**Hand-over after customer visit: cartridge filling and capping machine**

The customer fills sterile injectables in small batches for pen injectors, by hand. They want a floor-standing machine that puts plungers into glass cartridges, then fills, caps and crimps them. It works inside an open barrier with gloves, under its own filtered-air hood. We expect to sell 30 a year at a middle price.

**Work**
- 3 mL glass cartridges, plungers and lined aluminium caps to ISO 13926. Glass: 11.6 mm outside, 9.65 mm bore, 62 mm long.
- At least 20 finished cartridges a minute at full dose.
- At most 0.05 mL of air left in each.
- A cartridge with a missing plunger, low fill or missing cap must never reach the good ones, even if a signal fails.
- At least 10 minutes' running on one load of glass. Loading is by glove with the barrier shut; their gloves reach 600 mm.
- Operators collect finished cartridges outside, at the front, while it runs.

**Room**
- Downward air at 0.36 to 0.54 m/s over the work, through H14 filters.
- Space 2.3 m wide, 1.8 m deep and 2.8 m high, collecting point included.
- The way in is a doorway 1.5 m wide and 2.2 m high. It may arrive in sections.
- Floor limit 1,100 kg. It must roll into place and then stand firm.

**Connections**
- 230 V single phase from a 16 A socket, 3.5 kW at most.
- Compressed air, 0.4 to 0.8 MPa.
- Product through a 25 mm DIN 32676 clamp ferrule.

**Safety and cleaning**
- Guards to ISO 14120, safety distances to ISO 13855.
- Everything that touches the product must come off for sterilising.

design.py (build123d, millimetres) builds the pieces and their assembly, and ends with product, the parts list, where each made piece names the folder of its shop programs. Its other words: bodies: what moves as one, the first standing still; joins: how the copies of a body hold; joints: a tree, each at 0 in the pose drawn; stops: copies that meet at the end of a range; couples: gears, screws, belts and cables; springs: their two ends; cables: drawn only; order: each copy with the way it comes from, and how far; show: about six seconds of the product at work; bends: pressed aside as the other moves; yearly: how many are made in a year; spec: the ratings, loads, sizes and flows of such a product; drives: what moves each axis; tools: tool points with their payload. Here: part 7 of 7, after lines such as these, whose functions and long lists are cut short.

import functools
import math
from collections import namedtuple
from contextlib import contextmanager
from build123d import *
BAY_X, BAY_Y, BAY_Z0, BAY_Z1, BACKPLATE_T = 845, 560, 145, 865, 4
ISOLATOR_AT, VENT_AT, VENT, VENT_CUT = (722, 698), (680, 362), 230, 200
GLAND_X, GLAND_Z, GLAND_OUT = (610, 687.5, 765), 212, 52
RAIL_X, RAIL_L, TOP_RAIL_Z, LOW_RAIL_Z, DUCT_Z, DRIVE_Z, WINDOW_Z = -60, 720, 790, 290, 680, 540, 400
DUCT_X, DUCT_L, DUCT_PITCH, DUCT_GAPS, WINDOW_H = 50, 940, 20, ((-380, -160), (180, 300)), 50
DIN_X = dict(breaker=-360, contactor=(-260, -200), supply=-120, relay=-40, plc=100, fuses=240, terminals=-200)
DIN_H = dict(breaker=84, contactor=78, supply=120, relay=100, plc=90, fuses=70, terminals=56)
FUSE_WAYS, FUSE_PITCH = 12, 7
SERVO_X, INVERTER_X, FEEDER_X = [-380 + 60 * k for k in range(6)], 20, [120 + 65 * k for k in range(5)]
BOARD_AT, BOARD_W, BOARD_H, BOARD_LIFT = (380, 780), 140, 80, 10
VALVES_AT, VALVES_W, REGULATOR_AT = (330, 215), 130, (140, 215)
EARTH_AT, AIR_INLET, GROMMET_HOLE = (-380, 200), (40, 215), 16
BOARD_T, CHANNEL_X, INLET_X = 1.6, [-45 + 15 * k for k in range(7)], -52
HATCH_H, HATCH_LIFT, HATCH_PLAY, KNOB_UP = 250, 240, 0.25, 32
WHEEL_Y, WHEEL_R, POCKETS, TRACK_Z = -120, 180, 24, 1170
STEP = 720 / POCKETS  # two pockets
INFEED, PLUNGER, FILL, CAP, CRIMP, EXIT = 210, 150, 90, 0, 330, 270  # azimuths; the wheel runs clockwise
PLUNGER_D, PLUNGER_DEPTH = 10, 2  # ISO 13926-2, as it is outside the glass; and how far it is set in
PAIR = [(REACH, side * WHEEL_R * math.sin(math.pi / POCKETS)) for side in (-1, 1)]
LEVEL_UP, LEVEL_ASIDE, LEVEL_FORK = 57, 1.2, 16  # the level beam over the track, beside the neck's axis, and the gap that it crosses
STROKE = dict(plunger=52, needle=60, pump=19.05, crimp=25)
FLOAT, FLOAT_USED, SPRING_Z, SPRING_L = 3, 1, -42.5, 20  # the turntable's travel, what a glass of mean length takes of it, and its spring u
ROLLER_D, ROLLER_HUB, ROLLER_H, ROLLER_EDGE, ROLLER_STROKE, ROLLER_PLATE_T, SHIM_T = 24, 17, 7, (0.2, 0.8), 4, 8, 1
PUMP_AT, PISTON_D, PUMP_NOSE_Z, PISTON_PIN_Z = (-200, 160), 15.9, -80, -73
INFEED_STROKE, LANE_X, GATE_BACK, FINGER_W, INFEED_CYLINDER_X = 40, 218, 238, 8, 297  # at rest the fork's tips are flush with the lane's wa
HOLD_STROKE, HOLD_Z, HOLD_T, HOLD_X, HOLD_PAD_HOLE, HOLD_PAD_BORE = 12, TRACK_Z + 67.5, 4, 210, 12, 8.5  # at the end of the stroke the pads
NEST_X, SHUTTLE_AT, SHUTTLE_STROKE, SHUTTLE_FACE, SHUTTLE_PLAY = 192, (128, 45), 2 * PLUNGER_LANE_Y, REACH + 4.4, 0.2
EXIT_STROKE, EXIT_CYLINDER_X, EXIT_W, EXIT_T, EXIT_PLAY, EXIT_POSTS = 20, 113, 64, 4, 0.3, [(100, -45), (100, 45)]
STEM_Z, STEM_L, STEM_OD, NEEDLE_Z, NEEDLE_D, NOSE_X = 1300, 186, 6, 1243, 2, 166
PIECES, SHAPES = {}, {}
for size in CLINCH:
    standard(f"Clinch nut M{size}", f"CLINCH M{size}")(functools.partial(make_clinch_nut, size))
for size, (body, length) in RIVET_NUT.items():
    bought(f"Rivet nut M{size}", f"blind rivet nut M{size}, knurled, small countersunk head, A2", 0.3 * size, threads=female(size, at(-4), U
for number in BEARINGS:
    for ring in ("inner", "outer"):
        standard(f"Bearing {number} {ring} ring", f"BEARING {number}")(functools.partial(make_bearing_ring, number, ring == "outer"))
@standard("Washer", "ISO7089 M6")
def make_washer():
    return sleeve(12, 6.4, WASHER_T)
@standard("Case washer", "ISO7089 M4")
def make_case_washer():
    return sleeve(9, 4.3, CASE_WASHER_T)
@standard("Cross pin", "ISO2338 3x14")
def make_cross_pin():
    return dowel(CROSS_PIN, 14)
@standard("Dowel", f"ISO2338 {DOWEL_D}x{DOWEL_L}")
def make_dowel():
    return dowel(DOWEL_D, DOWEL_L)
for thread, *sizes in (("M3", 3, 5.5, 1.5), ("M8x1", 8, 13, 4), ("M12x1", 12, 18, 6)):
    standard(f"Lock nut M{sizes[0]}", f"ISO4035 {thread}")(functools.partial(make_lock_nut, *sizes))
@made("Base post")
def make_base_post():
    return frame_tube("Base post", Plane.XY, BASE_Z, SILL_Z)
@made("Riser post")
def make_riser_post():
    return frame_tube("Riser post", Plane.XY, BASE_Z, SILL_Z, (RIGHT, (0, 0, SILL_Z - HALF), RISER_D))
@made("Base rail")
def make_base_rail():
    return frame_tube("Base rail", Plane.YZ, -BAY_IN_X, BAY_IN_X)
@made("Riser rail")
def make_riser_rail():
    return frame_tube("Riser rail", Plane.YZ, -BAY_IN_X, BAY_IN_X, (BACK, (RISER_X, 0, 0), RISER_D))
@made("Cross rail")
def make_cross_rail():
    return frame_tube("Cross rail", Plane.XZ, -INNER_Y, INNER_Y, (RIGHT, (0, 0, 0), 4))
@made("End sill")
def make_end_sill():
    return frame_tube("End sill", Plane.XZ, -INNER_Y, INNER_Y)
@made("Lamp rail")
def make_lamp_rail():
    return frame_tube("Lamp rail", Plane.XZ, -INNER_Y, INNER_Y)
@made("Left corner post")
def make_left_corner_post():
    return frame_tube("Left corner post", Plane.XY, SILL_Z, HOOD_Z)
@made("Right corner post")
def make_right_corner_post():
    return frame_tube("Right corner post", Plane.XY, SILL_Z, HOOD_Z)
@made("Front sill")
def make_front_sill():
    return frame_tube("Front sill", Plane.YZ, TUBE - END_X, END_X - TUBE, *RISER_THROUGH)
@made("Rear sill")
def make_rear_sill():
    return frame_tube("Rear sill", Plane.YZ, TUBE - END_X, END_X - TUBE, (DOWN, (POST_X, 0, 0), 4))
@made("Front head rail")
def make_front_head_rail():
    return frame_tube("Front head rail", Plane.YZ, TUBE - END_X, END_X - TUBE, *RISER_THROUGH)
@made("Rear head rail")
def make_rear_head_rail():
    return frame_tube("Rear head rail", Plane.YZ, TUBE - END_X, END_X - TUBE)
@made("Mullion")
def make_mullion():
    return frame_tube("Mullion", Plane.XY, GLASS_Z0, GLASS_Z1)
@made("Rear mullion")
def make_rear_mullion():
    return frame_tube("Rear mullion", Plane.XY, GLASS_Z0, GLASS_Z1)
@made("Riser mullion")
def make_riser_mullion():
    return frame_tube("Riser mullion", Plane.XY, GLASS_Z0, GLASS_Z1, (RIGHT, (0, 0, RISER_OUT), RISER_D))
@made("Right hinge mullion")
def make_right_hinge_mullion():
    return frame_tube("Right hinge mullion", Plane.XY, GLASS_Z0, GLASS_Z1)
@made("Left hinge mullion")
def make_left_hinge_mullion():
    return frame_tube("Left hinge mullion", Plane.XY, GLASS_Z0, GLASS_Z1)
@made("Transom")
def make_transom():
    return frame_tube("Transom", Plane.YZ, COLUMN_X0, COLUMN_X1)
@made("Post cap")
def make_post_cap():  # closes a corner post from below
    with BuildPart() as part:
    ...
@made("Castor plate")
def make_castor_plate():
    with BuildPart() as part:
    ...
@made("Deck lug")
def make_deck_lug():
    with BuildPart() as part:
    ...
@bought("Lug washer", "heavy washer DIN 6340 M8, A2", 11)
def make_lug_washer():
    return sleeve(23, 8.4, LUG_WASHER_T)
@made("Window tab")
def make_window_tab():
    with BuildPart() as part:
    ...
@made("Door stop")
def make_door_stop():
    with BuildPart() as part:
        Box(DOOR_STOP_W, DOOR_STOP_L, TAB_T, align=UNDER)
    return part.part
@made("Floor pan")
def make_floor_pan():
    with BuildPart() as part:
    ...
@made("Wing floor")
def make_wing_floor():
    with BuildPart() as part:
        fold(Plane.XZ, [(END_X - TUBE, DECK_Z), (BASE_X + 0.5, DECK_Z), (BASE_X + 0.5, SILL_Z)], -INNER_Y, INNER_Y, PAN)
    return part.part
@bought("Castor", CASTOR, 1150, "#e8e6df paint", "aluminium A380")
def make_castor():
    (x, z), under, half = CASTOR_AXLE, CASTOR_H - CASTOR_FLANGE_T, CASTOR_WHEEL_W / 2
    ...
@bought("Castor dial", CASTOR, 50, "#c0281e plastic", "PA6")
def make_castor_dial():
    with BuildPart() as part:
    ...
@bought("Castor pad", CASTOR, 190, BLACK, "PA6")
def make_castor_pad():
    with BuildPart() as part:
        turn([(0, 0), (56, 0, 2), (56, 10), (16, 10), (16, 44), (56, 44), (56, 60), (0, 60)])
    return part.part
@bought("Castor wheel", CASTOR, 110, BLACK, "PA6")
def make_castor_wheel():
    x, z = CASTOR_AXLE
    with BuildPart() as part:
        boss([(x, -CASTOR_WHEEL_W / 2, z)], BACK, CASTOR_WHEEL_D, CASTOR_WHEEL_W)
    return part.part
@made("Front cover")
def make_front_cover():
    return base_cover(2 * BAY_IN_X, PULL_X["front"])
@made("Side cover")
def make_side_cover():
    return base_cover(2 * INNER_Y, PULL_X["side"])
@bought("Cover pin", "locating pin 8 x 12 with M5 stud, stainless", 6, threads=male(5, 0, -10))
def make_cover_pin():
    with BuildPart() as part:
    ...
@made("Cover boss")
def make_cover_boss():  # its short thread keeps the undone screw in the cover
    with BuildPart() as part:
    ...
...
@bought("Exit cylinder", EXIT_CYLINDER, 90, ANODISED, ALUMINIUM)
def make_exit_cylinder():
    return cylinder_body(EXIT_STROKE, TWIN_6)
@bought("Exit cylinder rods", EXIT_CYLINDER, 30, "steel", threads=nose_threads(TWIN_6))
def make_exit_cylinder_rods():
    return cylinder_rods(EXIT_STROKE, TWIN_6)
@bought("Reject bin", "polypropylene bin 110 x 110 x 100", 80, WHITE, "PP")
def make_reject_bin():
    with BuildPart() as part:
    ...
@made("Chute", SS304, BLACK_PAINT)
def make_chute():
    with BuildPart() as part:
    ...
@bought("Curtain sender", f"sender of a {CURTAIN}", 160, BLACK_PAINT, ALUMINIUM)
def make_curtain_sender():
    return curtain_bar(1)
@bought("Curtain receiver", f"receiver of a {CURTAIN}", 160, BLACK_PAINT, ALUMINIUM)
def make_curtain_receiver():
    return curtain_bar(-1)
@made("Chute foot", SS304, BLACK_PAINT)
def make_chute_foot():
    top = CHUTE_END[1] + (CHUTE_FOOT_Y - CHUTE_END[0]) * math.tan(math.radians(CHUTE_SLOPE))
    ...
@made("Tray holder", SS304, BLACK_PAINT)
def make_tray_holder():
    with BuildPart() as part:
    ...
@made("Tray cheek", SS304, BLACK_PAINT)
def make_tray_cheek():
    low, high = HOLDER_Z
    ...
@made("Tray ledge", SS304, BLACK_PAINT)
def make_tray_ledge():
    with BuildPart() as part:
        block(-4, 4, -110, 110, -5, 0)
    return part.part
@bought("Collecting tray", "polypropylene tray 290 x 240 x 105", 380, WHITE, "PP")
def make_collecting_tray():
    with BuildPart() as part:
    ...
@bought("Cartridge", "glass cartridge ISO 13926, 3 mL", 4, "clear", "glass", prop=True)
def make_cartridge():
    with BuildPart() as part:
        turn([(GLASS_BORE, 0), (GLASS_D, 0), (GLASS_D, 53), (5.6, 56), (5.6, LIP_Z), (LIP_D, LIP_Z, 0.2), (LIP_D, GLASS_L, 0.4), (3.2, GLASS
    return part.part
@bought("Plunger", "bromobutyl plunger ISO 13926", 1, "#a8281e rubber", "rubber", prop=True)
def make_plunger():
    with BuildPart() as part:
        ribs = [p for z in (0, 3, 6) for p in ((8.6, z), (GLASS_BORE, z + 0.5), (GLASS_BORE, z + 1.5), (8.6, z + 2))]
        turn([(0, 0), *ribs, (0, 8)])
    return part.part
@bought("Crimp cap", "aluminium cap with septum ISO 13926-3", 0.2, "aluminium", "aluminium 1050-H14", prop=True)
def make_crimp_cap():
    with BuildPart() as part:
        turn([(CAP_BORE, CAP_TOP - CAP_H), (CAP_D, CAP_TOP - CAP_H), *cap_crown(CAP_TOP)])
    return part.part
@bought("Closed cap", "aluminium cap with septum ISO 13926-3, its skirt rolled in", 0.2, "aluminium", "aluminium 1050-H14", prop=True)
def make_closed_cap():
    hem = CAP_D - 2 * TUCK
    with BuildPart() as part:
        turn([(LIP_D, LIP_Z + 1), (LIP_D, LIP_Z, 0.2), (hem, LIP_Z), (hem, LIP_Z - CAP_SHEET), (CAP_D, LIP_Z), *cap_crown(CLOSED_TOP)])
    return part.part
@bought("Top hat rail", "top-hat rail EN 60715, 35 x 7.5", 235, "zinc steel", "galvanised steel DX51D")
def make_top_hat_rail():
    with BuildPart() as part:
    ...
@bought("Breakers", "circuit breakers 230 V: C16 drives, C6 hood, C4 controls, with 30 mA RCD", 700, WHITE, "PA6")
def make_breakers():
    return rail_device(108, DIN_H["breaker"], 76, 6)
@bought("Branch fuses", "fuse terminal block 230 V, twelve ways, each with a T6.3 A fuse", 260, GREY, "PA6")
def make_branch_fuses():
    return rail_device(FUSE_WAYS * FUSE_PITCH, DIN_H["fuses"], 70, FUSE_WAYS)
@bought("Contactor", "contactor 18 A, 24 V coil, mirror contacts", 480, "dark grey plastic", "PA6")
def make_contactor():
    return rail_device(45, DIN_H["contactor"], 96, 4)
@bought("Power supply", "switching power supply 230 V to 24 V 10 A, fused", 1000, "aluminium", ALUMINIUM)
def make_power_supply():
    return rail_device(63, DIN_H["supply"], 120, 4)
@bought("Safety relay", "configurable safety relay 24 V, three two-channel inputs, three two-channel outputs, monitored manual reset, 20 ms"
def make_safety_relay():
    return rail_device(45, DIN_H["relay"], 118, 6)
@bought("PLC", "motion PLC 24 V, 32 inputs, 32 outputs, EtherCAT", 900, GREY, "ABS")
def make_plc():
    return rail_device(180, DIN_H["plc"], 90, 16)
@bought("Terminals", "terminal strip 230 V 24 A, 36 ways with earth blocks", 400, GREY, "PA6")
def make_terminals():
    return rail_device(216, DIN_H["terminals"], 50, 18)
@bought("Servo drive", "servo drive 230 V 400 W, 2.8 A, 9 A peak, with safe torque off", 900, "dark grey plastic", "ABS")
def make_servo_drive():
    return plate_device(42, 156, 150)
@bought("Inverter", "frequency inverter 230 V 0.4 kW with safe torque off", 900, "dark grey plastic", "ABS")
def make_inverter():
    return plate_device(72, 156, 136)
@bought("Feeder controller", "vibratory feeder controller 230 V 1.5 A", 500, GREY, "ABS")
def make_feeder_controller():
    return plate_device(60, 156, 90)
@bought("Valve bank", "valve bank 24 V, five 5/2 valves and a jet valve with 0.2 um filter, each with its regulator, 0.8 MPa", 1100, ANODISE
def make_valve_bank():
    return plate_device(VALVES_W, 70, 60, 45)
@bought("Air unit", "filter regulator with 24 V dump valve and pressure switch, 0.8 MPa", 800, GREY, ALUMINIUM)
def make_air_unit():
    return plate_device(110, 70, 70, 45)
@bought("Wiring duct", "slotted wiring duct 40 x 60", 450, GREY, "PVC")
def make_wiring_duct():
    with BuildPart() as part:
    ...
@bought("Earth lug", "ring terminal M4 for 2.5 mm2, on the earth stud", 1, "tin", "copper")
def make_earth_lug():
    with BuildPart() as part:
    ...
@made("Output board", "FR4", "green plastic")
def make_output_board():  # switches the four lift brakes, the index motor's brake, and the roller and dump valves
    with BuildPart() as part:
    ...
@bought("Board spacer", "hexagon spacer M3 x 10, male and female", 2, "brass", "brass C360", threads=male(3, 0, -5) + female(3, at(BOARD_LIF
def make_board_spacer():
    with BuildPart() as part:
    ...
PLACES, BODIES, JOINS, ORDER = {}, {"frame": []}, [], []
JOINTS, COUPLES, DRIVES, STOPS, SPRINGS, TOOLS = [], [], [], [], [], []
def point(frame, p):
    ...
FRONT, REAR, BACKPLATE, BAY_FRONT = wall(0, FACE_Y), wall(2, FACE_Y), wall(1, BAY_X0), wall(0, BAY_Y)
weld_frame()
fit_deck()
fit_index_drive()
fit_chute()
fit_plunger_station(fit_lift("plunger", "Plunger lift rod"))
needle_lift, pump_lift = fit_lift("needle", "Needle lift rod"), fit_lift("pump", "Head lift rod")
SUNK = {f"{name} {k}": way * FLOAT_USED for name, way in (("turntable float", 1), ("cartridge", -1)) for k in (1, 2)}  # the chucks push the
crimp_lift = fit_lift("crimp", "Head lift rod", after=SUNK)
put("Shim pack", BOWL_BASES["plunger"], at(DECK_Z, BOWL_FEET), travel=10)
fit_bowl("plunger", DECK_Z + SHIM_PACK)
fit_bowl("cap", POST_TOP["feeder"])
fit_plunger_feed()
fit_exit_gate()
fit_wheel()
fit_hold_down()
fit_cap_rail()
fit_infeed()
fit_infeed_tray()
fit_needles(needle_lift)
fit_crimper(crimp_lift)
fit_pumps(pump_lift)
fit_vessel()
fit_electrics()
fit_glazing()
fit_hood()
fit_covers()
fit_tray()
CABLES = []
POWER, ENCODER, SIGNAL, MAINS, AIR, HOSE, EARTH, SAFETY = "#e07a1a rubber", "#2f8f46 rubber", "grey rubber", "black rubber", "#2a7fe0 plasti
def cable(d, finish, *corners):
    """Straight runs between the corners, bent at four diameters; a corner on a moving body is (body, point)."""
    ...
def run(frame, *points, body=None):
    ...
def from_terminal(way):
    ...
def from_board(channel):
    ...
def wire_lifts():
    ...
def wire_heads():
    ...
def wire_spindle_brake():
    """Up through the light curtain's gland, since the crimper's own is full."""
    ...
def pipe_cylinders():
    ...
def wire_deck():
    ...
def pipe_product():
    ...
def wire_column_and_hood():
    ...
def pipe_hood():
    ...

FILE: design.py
def wire_bay():
    def under(across):
        """The height of the lower terminals of the device that sits there on the top rail."""
        seats = [(x, kind) for kind, xs in DIN_X.items() if kind != "terminals" for x in (xs if kind == "contactor" else [xs])]
        return TOP_RAIL_Z - DIN_H[min(seats, key=lambda seat: abs(seat[0] - across))[1]] / 2

    def link(d, finish, a, b, level):
        """From one device on the top rail, through the duct, to another."""
        cable(d, finish, *run(BACKPLATE, (a, under(a), level), (a, DUCT_Z, level), (b, DUCT_Z, level), (b, under(b), level)))

    mains, spare, air = ((x, GLAND_Z) for x in GLAND_X)
    cable(10, MAINS, *run(BAY_FRONT, (*mains, -12), (*mains, -110), (800, GLAND_Z + 60, -110), (800, ISOLATOR_AT[1], -110), (*ISOLATOR_AT, -110), (*ISOLATOR_AT, -60)))
    cable(8, MAINS, *run(BAY_FRONT, (ISOLATOR_AT[0], ISOLATOR_AT[1] + 25, -40), (ISOLATOR_AT[0], TOP_RAIL_Z, -40)), *run(BACKPLATE, (-470, TOP_RAIL_Z, 40), (DIN_X["breaker"] - 54, TOP_RAIL_Z, 40)))
    cable(4, EARTH, *run(BAY_FRONT, (mains[0], GLAND_Z - 8, -12), (mains[0], GLAND_Z - 15, -60)), *run(BACKPLATE, (EARTH_AT[0] + 45, EARTH_AT[1], 40), (EARTH_AT[0] + 45, EARTH_AT[1], 3), (EARTH_AT[0] + 16, EARTH_AT[1], 3)))
    first, second = DIN_X["contactor"]
    for d, finish, a, b, level in ((10, MAINS, DIN_X["breaker"], first, 20), (10, MAINS, first - 20, second, 32), (10, MAINS, second + 20, DIN_X["fuses"] - 40, 54),
                                   (6, MAINS, DIN_X["breaker"] + 20, DIN_X["supply"] - 20, 44),
                                   (3, SIGNAL, DIN_X["relay"], second, 50), (3, SIGNAL, DIN_X["relay"], first, 56), (4, SIGNAL, DIN_X["supply"] + 20, DIN_X["relay"], 20), (4, SIGNAL, DIN_X["supply"], DIN_X["plc"] - 60, 30)):
        link(d, finish, a, b, level)
    for k, across in enumerate(DUCT_PITCH * round(x / DUCT_PITCH) for x in (*SERVO_X, INVERTER_X, *FEEDER_X)):
        fuse, level = DIN_X["fuses"] + FUSE_PITCH * (k + 0.5 - FUSE_WAYS / 2), 20 + 7 * (k % 4)
        duct = [(x, DUCT_Z + 7 * (k // 4 - 1), level) for x in (fuse, across)] if abs(across - fuse) > 50 else [(fuse, DUCT_Z + 55, level), (across, DUCT_Z, level)]
        cable(6, MAINS, *run(BACKPLATE, (fuse, under(fuse), level), *duct, (across, DRIVE_Z + 78, level)))
    for finish, source, over, depth in ((ENCODER, DIN_X["plc"] - 40, 66, 110), (SAFETY, DIN_X["relay"] + 15, 85, 85)):  # the bus and the safe-torque-off loop, from drive to drive
        chain = [INVERTER_X, *SERVO_X[::-1]]
        cable(4, finish, *run(BACKPLATE, (source, under(source), over), (source, DRIVE_Z + 125, over), (INVERTER_X + 10, DRIVE_Z + 125, depth), (INVERTER_X + 10, DRIVE_Z + 78, depth)))
        for a, b in zip(chain, chain[1:]):
            cable(4, finish, *run(BACKPLATE, (a - 10, DRIVE_Z + 78, depth), (a - 10, DRIVE_Z + 112, depth), (b + 10, DRIVE_Z + 112, depth), (b + 10, DRIVE_Z + 78, depth)))
    for d, finish, across, down, level in ((8, SIGNAL, DIN_X["plc"], 80, 30), (5, SIGNAL, DIN_X["relay"], -40, 36), (5, SAFETY, DIN_X["relay"], -40, 24),  # reset and light curtain
                                           (5, MAINS, DIN_X["breaker"] - 20, -445, 30)):
        end = DIN_X["terminals"] + math.copysign(108, down - DIN_X["terminals"])
        drop = [(across, DUCT_Z, level), (down, DUCT_Z, level)] if abs(across - down) > 30 else []
        cable(d, finish, *run(BACKPLATE, (across if drop else down, under(across), level), *drop, (down, LOW_RAIL_Z + level - 33, level), (end, LOW_RAIL_Z + level - 33, level)))
    cable(4, MAINS, *run(BACKPLATE, (DIN_X["terminals"] - 100, LOW_RAIL_Z - 28, 25), (DIN_X["terminals"] - 100, 235, 25)), *run(BAY_FRONT, (VENT_AT[0] - 92, 275, -140), (VENT_AT[0] - 92, 275, -75)))
    cable(6, SIGNAL, *run(BACKPLATE, (DIN_X["plc"] + 90, TOP_RAIL_Z + 41, 40), (BOARD_AT[0] - 60, TOP_RAIL_Z + 45, 40), (BOARD_AT[0], BOARD_AT[1] + 55, 17), (BOARD_AT[0], BOARD_AT[1] + 36, 17)))
    cable(4, SIGNAL, *run(BACKPLATE, (DIN_X["relay"], TOP_RAIL_Z + DIN_H["relay"] / 2, 30), (DIN_X["relay"], 858, 30), (BOARD_AT[0] + INLET_X, 858, 17), (BOARD_AT[0] + INLET_X, BOARD_AT[1] + 36, 17)))
    for channel, (across, z) in ((5, VALVES_AT), (6, REGULATOR_AT)):
        cable(4, SIGNAL, *from_board(channel), *run(BACKPLATE, (across, z + 60, -110), (across, z - 21 * (channel == 5), -110), (across, z - 21 * (channel == 5), -73 - 10 * (channel == 6))))
    across, z = VALVES_AT[0] - 40, VALVES_AT[1]
    cable(5, SIGNAL, *from_terminal(25), *run(BACKPLATE, (across - 60, z + 70, -120), (across, z, -120), (across, z, -BACKPLATE_T - 60)))
    inlet = AIR_INLET[0]
    cable(8, AIR, *run(BAY_FRONT, (*air, GLAND_OUT), (*air, -60)), *run(BACKPLATE, (inlet, REGULATOR_AT[1], 120), (inlet, REGULATOR_AT[1], -40), (REGULATOR_AT[0] - 55, REGULATOR_AT[1], -40)))
    cable(8, AIR, *run(BACKPLATE, (REGULATOR_AT[0] + 55, REGULATOR_AT[1], -40), (VALVES_AT[0] - VALVES_W / 2, VALVES_AT[1], -40)))


wire_lifts()
wire_heads()
pipe_cylinders()
wire_deck()
pipe_product()
wire_column_and_hood()
pipe_hood()
wire_bay()
wire_spindle_brake()

def copies(piece):
    return [place * SHAPES[piece]() for place in PLACES[piece]]


if __name__ == "__main__":
    assembly = Compound(children=[
        *copies("Riser post"),  # Riser post
        *copies("Base post"),  # Base post
        *copies("Base rail"),  # Base rail
        *copies("Cross rail"),  # Cross rail
        *copies("Riser rail"),  # Riser rail
        *copies("Castor plate"),  # Castor plate
        *copies("Deck lug"),  # Deck lug
        *copies("Window tab"),  # Window tab
        *copies("Front sill"),  # Front sill
        *copies("Rear sill"),  # Rear sill
        *copies("Left corner post"),  # Left corner post
        *copies("Right corner post"),  # Right corner post
        *copies("Post cap"),  # Post cap
        *copies("End sill"),  # End sill
        *copies("Wing floor"),  # Wing floor
        *copies("Riser mullion"),  # Riser mullion
        *copies("Mullion"),  # Mullion
        *copies("Right hinge mullion"),  # Right hinge mullion
        *copies("Rear mullion"),  # Rear mullion
        *copies("Left hinge mullion"),  # Left hinge mullion
        *copies("Front head rail"),  # Front head rail
        *copies("Rear head rail"),  # Rear head rail
        *copies("Lamp rail"),  # Lamp rail
        *copies("Transom"),  # Transom
        *copies("Control panel"),  # Control panel
        *copies("Door stop"),  # Door stop
        *copies("Backplate"),  # Backplate
        *copies("Bay shell"),  # Bay shell
        *copies("Bay roof"),  # Bay roof
        *copies("Rivet nut M5"),  # Rivet nut M5
        *copies("Rivet nut M6"),  # Rivet nut M6
        *copies("Rivet nut M4"),  # Rivet nut M4
        *copies("Riser grommet"),  # Riser grommet
        *copies("Castor"),  # Castor
        *copies("Castor dial"),  # Castor dial
        *copies("Castor pad"),  # Castor pad
        *copies("Castor wheel"),  # Castor wheel
        *copies("Cap screw M8x12"),  # Cap screw M8x12
        *copies("Deck"),  # Deck
        *copies("Lug washer"),  # Lug washer
        *copies("Cap screw M8x25"),  # Cap screw M8x25
        *copies("Deck seal"),  # Deck seal
        *copies("Deck gland"),  # Deck gland
        *copies("Track post"),  # Track post
        *copies("Flange screw M6x35"),  # Flange screw M6x35
        *copies("Shim pack"),  # Shim pack
        *copies("Table post"),  # Table post
        *copies("Rail post"),  # Rail post
        *copies("Feeder post"),  # Feeder post
        *copies("Cap screw M6x35"),  # Cap screw M6x35
        *copies("Bridge post"),  # Bridge post
        *copies("Cap post"),  # Cap post
        *copies("Needle post"),  # Needle post
        *copies("Gate post"),  # Gate post
        *copies("Sorter post"),  # Sorter post
        *copies("Pump guard post"),  # Pump guard post
        *copies("Indexer"),  # Indexer
        *copies("Indexer turret"),  # Indexer turret
        *copies("Indexer camshaft"),  # Indexer camshaft
        *copies("Gearmotor"),  # Gearmotor
        *copies("Gearmotor shaft"),  # Gearmotor shaft
        *copies("Cap screw M6x20"),  # Cap screw M6x20
        *copies("Cam sensor"),  # Cam sensor
        *copies("Cap screw M4x25"),  # Cap screw M4x25
        *copies("Torque limiter"),  # Torque limiter
        *copies("Trip switch"),  # Trip switch
        *copies("Cap screw M4x12"),  # Cap screw M4x12
        *copies("Indexer plate"),  # Indexer plate
        *copies("Flange screw M6x20"),  # Flange screw M6x20
        *copies("Wheel collar"),  # Wheel collar
        *copies("Bearing 6005 outer ring"),  # Bearing 6005 outer ring
        *copies("Bearing 6005 inner ring"),  # Bearing 6005 inner ring
        *copies("Shaft seal"),  # Shaft seal
        *copies("Wheel shaft"),  # Wheel shaft
        *copies("Cap screw M5x16"),  # Cap screw M5x16
        *copies("Cap screw M8x20"),  # Cap screw M8x20
        *copies("Chute"),  # Chute
        *copies("Chute foot"),  # Chute foot
        *copies("Cap screw M6x12"),  # Cap screw M6x12
        *copies("Curtain sender"),  # Curtain sender
        *copies("Curtain receiver"),  # Curtain receiver
        *copies("Rod housing"),  # Rod housing
        *copies("Ball bushing"),  # Ball bushing
        *copies("Wiper"),  # Wiper
        *copies("Lift pillar"),  # Lift pillar
        *copies("Cap screw M6x45"),  # Cap screw M6x45
        *copies("Plunger lift rod"),  # Plunger lift rod
        *copies("Plunger stop"),  # Plunger stop
        *copies("Ball screw"),  # Ball screw
        *copies("Ball nut"),  # Ball nut
        *copies("Lift yoke"),  # Lift yoke
        *copies("Cap screw M5x25"),  # Cap screw M5x25
        *copies("Cap screw M8x30"),  # Cap screw M8x30
        *copies("Lift plate"),  # Lift plate
        *copies("Screw support"),  # Screw support
        *copies("Support rings"),  # Support rings
        *copies("Cap screw M4x20"),  # Cap screw M4x20
        *copies("Buffer"),  # Buffer
        *copies("Home bracket"),  # Home bracket
        *copies("Cap screw M3x12"),  # Cap screw M3x12
        *copies("Home switch"),  # Home switch
        *copies("Lock nut M8"),  # Lock nut M8
        *copies("Motor bell"),  # Motor bell
        *copies("Coupling"),  # Coupling
        *copies("Lift servo"),  # Lift servo
        *copies("Lift servo rotor"),  # Lift servo rotor
        *copies("Cap screw M5x80"),  # Cap screw M5x80
        *copies("Plunger bar"),  # Plunger bar
        *copies("Plunger pin"),  # Plunger pin
        *copies("Cap screw M5x20"),  # Cap screw M5x20
        *copies("Needle lift rod"),  # Needle lift rod
        *copies("Needle stop"),  # Needle stop
        *copies("Head lift rod"),  # Head lift rod
        *copies("Pump stop"),  # Pump stop
        *copies("Crimp stop"),  # Crimp stop
        *copies("Bowl drive"),  # Bowl drive
        *copies("Cap screw M6x16"),  # Cap screw M6x16
        *copies("Bowl floor"),  # Bowl floor
        *copies("Bowl wall"),  # Bowl wall
        *copies("Bowl spiral"),  # Bowl spiral
        *copies("Bowl wiper"),  # Bowl wiper
        *copies("Bowl cone"),  # Bowl cone
        *copies("Cap screw M10x40"),  # Cap screw M10x40
        *copies("Plunger nest"),  # Plunger nest
        *copies("Shuttle cylinder"),  # Shuttle cylinder
        *copies("Shuttle cylinder rods"),  # Shuttle cylinder rods
        *copies("Cap screw M5x30"),  # Cap screw M5x30
        *copies("Plunger shuttle"),  # Plunger shuttle
        *copies("Rail drive"),  # Rail drive
        *copies("Plunger rail"),  # Plunger rail
        *copies("Gate table"),  # Gate table
        *copies("Exit cylinder"),  # Exit cylinder
        *copies("Exit cylinder rods"),  # Exit cylinder rods
        *copies("Cap screw M3x20"),  # Cap screw M3x20
        *copies("Exit gate"),  # Exit gate
        *copies("Button screw M3x10"),  # Button screw M3x10
        *copies("Infeed table"),  # Infeed table
        *copies("Track"),  # Track
        *copies("Dowel"),  # Dowel
        *copies("Plunger sleeve"),  # Plunger sleeve
        *copies("Turntable housing"),  # Turntable housing
        *copies("Turntable spring"),  # Turntable spring
        *copies("Turntable carrier"),  # Turntable carrier
        *copies("Bearing 688 outer ring"),  # Bearing 688 outer ring
        *copies("Bearing 688 inner ring"),  # Bearing 688 inner ring
        *copies("Turntable"),  # Turntable
        *copies("Cap screw M5x45"),  # Cap screw M5x45
        *copies("Outer guide"),  # Outer guide
        *copies("Washer"),  # Washer
        *copies("Key"),  # Key
        *copies("Wheel hub"),  # Wheel hub
        *copies("Star disc"),  # Star disc
        *copies("Hand nut"),  # Hand nut
        *copies("Star segment"),  # Star segment
        *copies("Thumb screw M6x35"),  # Thumb screw M6x35
        *copies("Reject bin"),  # Reject bin
        *copies("Cartridge"),  # Cartridge
        *copies("Plunger"),  # Plunger
        *copies("Crimp cap"),  # Crimp cap
        *copies("Closed cap"),  # Closed cap
        *copies("Photo sensor"),  # Photo sensor
        *copies("Level sensor"),  # Level sensor
        *copies("Camera"),  # Camera
        *copies("Cap screw M4x16"),  # Cap screw M4x16
        *copies("Hold down bridge"),  # Hold down bridge
        *copies("Hold down seat"),  # Hold down seat
        *copies("Hold down cylinder"),  # Hold down cylinder
        *copies("Hold down cylinder rods"),  # Hold down cylinder rods
        *copies("Hold down"),  # Hold down
        *copies("Hold down pad"),  # Hold down pad
        *copies("Button screw M4x12"),  # Button screw M4x12
        *copies("Cap rail"),  # Cap rail
        *copies("Cap ramp"),  # Cap ramp
        *copies("Cap cheek"),  # Cap cheek
        *copies("Keeper seat"),  # Keeper seat
        *copies("Cap keeper"),  # Cap keeper
        *copies("Button screw M3x4"),  # Button screw M3x4
        *copies("Cap detent"),  # Cap detent
        *copies("Lock nut M3"),  # Lock nut M3
        *copies("Sorter nozzle"),  # Sorter nozzle
        *copies("Sorter sensor"),  # Sorter sensor
        *copies("Infeed gate"),  # Infeed gate
        *copies("Cap screw M5x40"),  # Cap screw M5x40
        *copies("Infeed cylinder"),  # Infeed cylinder
        *copies("Infeed cylinder rods"),  # Infeed cylinder rods
        *copies("Infeed fork"),  # Infeed fork
        *copies("Tray drive"),  # Tray drive
        *copies("Infeed tray"),  # Infeed tray
        *copies("Kicker motor"),  # Kicker motor
        *copies("Kicker motor shaft"),  # Kicker motor shaft
        *copies("Button screw M3x12"),  # Button screw M3x12
        *copies("Kicker wheel"),  # Kicker wheel
        *copies("Set screw M5x20"),  # Set screw M5x20
        *copies("Tray follower"),  # Tray follower
        *copies("Knob"),  # Knob
        *copies("Needle bridge"),  # Needle bridge
        *copies("Needle guide"),  # Needle guide
        *copies("Set screw M4x5"),  # Set screw M4x5
        *copies("Needle bar"),  # Needle bar
        *copies("Needle stem"),  # Needle stem
        *copies("Needle"),  # Needle
        *copies("Tube union"),  # Tube union
        *copies("Set screw M4x10"),  # Set screw M4x10
        *copies("Spindle block"),  # Spindle block
        *copies("Bearing 6001 outer ring"),  # Bearing 6001 outer ring
        *copies("Bearing 6001 inner ring"),  # Bearing 6001 inner ring
        *copies("Bearing spacer"),  # Bearing spacer
        *copies("Crimp spindle"),  # Crimp spindle
        *copies("Chuck"),  # Chuck
        *copies("Cross pin"),  # Cross pin
        *copies("Head plate"),  # Head plate
        *copies("Cap screw M5x60"),  # Cap screw M5x60
        *copies("Roller cylinder"),  # Roller cylinder
        *copies("Roller cylinder rods"),  # Roller cylinder rods
        *copies("Cylinder seat"),  # Cylinder seat
        *copies("Cap screw M5x35"),  # Cap screw M5x35
        *copies("Roller plate"),  # Roller plate
        *copies("Shim"),  # Shim
        *copies("Crimp roller"),  # Crimp roller
        *copies("Bearing 624 outer ring"),  # Bearing 624 outer ring
        *copies("Bearing 624 inner ring"),  # Bearing 624 inner ring
        *copies("Backup bracket"),  # Backup bracket
        *copies("Backup roller"),  # Backup roller
        *copies("Spindle pulley"),  # Spindle pulley
        *copies("Set screw M4x8"),  # Set screw M4x8
        *copies("Belt"),  # Belt
        *copies("Belt case"),  # Belt case
        *copies("Crimp servo"),  # Crimp servo
        *copies("Crimp servo rotor"),  # Crimp servo rotor
        *copies("Head servo"),  # Head servo
        *copies("Head servo rotor"),  # Head servo rotor
        *copies("Motor pulley"),  # Motor pulley
        *copies("Set screw M4x4"),  # Set screw M4x4
        *copies("Case washer"),  # Case washer
        *copies("Cap screw M4x30"),  # Cap screw M4x30
        *copies("Belt plug"),  # Belt plug
        *copies("Pump shelf"),  # Pump shelf
        *copies("Pump cylinder"),  # Pump cylinder
        *copies("Thumb screw M6x16"),  # Thumb screw M6x16
        *copies("Pump spindle"),  # Pump spindle
        *copies("Pump piston"),  # Pump piston
        *copies("Release pin"),  # Release pin
        *copies("Pump guard"),  # Pump guard
        *copies("Pump guard front"),  # Pump guard front
        *copies("Button screw M6x12"),  # Button screw M6x12
        *copies("Vessel floor"),  # Vessel floor
        *copies("Vessel sump"),  # Vessel sump
        *copies("Vessel shell"),  # Vessel shell
        *copies("Vessel flange"),  # Vessel flange
        *copies("Vessel nipple"),  # Vessel nipple
        *copies("Vessel gasket"),  # Vessel gasket
        *copies("Vessel lid"),  # Vessel lid
        *copies("Supply valve"),  # Supply valve
        *copies("Vent filter"),  # Vent filter
        *copies("Fill valve"),  # Fill valve
        *copies("Level probe"),  # Level probe
        *copies("Isolator"),  # Isolator
        *copies("Isolator handle"),  # Isolator handle
        *copies("Button screw M4x8"),  # Button screw M4x8
        *copies("Filter fan"),  # Filter fan
        *copies("Outlet filter"),  # Outlet filter
        *copies("Mains socket"),  # Mains socket
        *copies("Panel nut"),  # Panel nut
        *copies("Cable gland"),  # Cable gland
        *copies("Thick grommet"),  # Thick grommet
        *copies("Edge strip"),  # Edge strip
        *copies("Top hat rail"),  # Top hat rail
        *copies("Button screw M4x6"),  # Button screw M4x6
        *copies("Wiring duct"),  # Wiring duct
        *copies("Breakers"),  # Breakers
        *copies("Contactor"),  # Contactor
        *copies("Power supply"),  # Power supply
        *copies("Safety relay"),  # Safety relay
        *copies("PLC"),  # PLC
        *copies("Branch fuses"),  # Branch fuses
        *copies("Terminals"),  # Terminals
        *copies("Servo drive"),  # Servo drive
        *copies("Inverter"),  # Inverter
        *copies("Feeder controller"),  # Feeder controller
        *copies("Earth lug"),  # Earth lug
        *copies("Board spacer"),  # Board spacer
        *copies("Output board"),  # Output board
        *copies("Button screw M3x6"),  # Button screw M3x6
        *copies("Valve bank"),  # Valve bank
        *copies("Air unit"),  # Air unit
        *copies("Touchscreen"),  # Touchscreen
        *copies("Touchscreen glass"),  # Touchscreen glass
        *copies("Stop collar"),  # Stop collar
        *copies("Selector"),  # Selector
        *copies("Contact block"),  # Contact block
        *copies("Emergency stop"),  # Emergency stop
        *copies("Green button"),  # Green button
        *copies("Red button"),  # Red button
        *copies("Control back"),  # Control back
        *copies("Control box"),  # Control box
        *copies("Grommet"),  # Grommet
        *copies("Lamp"),  # Lamp
        *copies("Button screw M5x12"),  # Button screw M5x12
        *copies("Partition"),  # Partition
        *copies("Backing plate"),  # Backing plate
        *copies("Inner hatch"),  # Inner hatch
        *copies("Hatch magnet"),  # Hatch magnet
        *copies("Hatch switch"),  # Hatch switch
        *copies("Lock nut M12"),  # Lock nut M12
        *copies("Hatch guide"),  # Hatch guide
        *copies("Button screw M5x25"),  # Button screw M5x25
        *copies("Hatch detent"),  # Hatch detent
        *copies("Guard post"),  # Guard post
        *copies("Long guard rod"),  # Long guard rod
        *copies("Guard pad"),  # Guard pad
        *copies("Button screw M5x22"),  # Button screw M5x22
        *copies("Clamp plate"),  # Clamp plate
        *copies("Button screw M5x16"),  # Button screw M5x16
        *copies("Button screw M5x18"),  # Button screw M5x18
        *copies("End pane"),  # End pane
        *copies("End guard post"),  # End guard post
        *copies("Glove ring"),  # Glove ring
        *copies("Glove flange"),  # Glove flange
        *copies("Button screw M4x30"),  # Button screw M4x30
        *copies("Button screw M5x30"),  # Button screw M5x30
        *copies("Front pane"),  # Front pane
        *copies("Front hatch"),  # Front hatch
        *copies("Rear pane"),  # Rear pane
        *copies("Supply pane"),  # Supply pane
        *copies("Supply port"),  # Supply port
        *copies("Column window"),  # Column window
        *copies("Door switch"),  # Door switch
        *copies("Cap screw M4x35"),  # Cap screw M4x35
        *copies("Front door"),  # Front door
        *copies("Door magnet"),  # Door magnet
        *copies("Button screw M4x18"),  # Button screw M4x18
        *copies("Short guard rod"),  # Short guard rod
        *copies("Pull"),  # Pull
        *copies("Button screw M4x20"),  # Button screw M4x20
        *copies("Hinge leaf"),  # Hinge leaf
        *copies("Hinge flap"),  # Hinge flap
        *copies("Button screw M5x20"),  # Button screw M5x20
        *copies("Rear door"),  # Rear door
        *copies("Hood floor"),  # Hood floor
        *copies("Filter pillar"),  # Filter pillar
        *copies("Filter stop"),  # Filter stop
        *copies("Hood end"),  # Hood end
        *copies("Clinch nut M6"),  # Clinch nut M6
        *copies("Front subframe"),  # Front subframe
        *copies("Prefilter rail"),  # Prefilter rail
        *copies("Rear subframe"),  # Rear subframe
        *copies("Fan deck"),  # Fan deck
        *copies("Clinch nut M4"),  # Clinch nut M4
        *copies("Filter ledge"),  # Filter ledge
        *copies("Fan rib"),  # Fan rib
        *copies("Hood roof"),  # Hood roof
        *copies("Lifting bar"),  # Lifting bar
        *copies("Hose grommet"),  # Hose grommet
        *copies("Lifting eye"),  # Lifting eye
        *copies("Fan frame"),  # Fan frame
        *copies("Impeller"),  # Impeller
        *copies("Diffuser"),  # Diffuser
        *copies("Filter"),  # Filter
        *copies("Filter gasket"),  # Filter gasket
        *copies("Filter bar"),  # Filter bar
        *copies("Rear panel seal"),  # Rear panel seal
        *copies("Hood rear panel"),  # Hood rear panel
        *copies("Prefilter"),  # Prefilter
        *copies("Grille"),  # Grille
        *copies("Instrument plate"),  # Instrument plate
        *copies("Gauge"),  # Gauge
        *copies("Gauge dial"),  # Gauge dial
        *copies("Fan controller"),  # Fan controller
        *copies("Fan controller glass"),  # Fan controller glass
        *copies("Test port"),  # Test port
        *copies("Corner bracket"),  # Corner bracket
        *copies("Button screw M6x16"),  # Button screw M6x16
        *copies("Button screw M6x10"),  # Button screw M6x10
        *copies("Cover pin"),  # Cover pin
        *copies("Front cover"),  # Front cover
        *copies("Button screw M4x10"),  # Button screw M4x10
        *copies("Cover boss"),  # Cover boss
        *copies("Cover screw"),  # Cover screw
        *copies("Side cover"),  # Side cover
        *copies("Floor pan"),  # Floor pan
        *copies("Bay cover"),  # Bay cover
        *copies("Tray cheek"),  # Tray cheek
        *copies("Tray holder"),  # Tray holder
        *copies("Tray ledge"),  # Tray ledge
        *copies("Collecting tray"),  # Collecting tray
    ])

DOSE, TOP_UP, TOP_UP_RATE = 3000, 200, 300  # cubic millimetres, and so many a second
FILL_STROKE, TOP_UP_STROKE = (round(volume / (math.pi * PISTON_D**2 / 4), 1) for volume in (DOSE + TOP_UP, TOP_UP))
NEEDLE_IN_NECK, PLUNGER_SET, ON_THE_CAPS = TRACK_Z + LEVEL_UP + 3 - NEEDLE_Z, TRACK_Z + PLUNGER_DEPTH - PLUNGER_FLOOR_Z, FLOAT_USED - STROKE["crimp"]
product = {
    "name": "Rotary cartridge filling and capping machine",
    "yearly": 30,
    "pieces": PIECES,
    "bodies": BODIES,
    "joins": JOINS,
    "joints": JOINTS,
    "stops": STOPS,
    "couples": COUPLES,
    "springs": SPRINGS,
    "bends": [["Cap keeper-1", "Crimp cap-1"]],
    "drives": DRIVES,
    "tools": TOOLS,
    "cables": CABLES,
    "order": ORDER,
    "show": [
        {"move": {"infeed": INFEED_STROKE, "hold down": HOLD_STROKE, "needle lift": -STROKE["needle"], "pump lift": FILL_STROKE, "crimp lift": ON_THE_CAPS, "kicker": 120}, "seconds": 0.7},
        {"move": {"infeed": 0, "plunger lift": PLUNGER_SET, "pump valve": 180, "crimp lift": -STROKE["crimp"], **SUNK, "kicker": 220, "left fan": 360, "right fan": 360}, "seconds": 0.6},
        {"move": {"pump lift": TOP_UP_STROKE, "needle lift": NEEDLE_IN_NECK, "plunger lift": 0, "roller closing": ROLLER_STROKE, "crimp spin": 1080, "kicker": 450, "left fan": 1080, "right fan": 1080}, "seconds": 1.3},
        {"move": {"pump lift": 0, "hold down": 0, "roller closing": 0, "crimp spin": 1440, "kicker": 570}, "seconds": round(TOP_UP / TOP_UP_RATE, 1), "steady": True},
        {"move": {"pump valve": 0, "needle lift": 0, "plunger shuttle": SHUTTLE_STROKE, "crimp lift": ON_THE_CAPS, **dict.fromkeys(SUNK, 0)}, "seconds": 0.4},
        {"move": {"exit gate": EXIT_STROKE, "crimp lift": 0}, "seconds": 0.3},
        {"move": {"star wheel": STEP, "plunger shuttle": 0}, "seconds": 0.8},
        {"move": {"exit gate": 0}, "seconds": 0.3},
        {"move": {"front door": 80, "right front hatch": HATCH_LIFT, "left inner hatch": HATCH_LIFT}, "seconds": 1.4},
    ],
    "spec": {
        "grams": 820000,
        "size": [None, None, 2500],
        "volts": 230,
        "watts": 3500,
        "flows": [{"of": "water", "bar": 1, "in": point(station(FILL), (*spot, STEM_Z + STEM_L - 2)), "out": point(station(FILL), (*spot, NEEDLE_Z + 2)), "bore": 1.2} for spot in PAIR],
    },
}
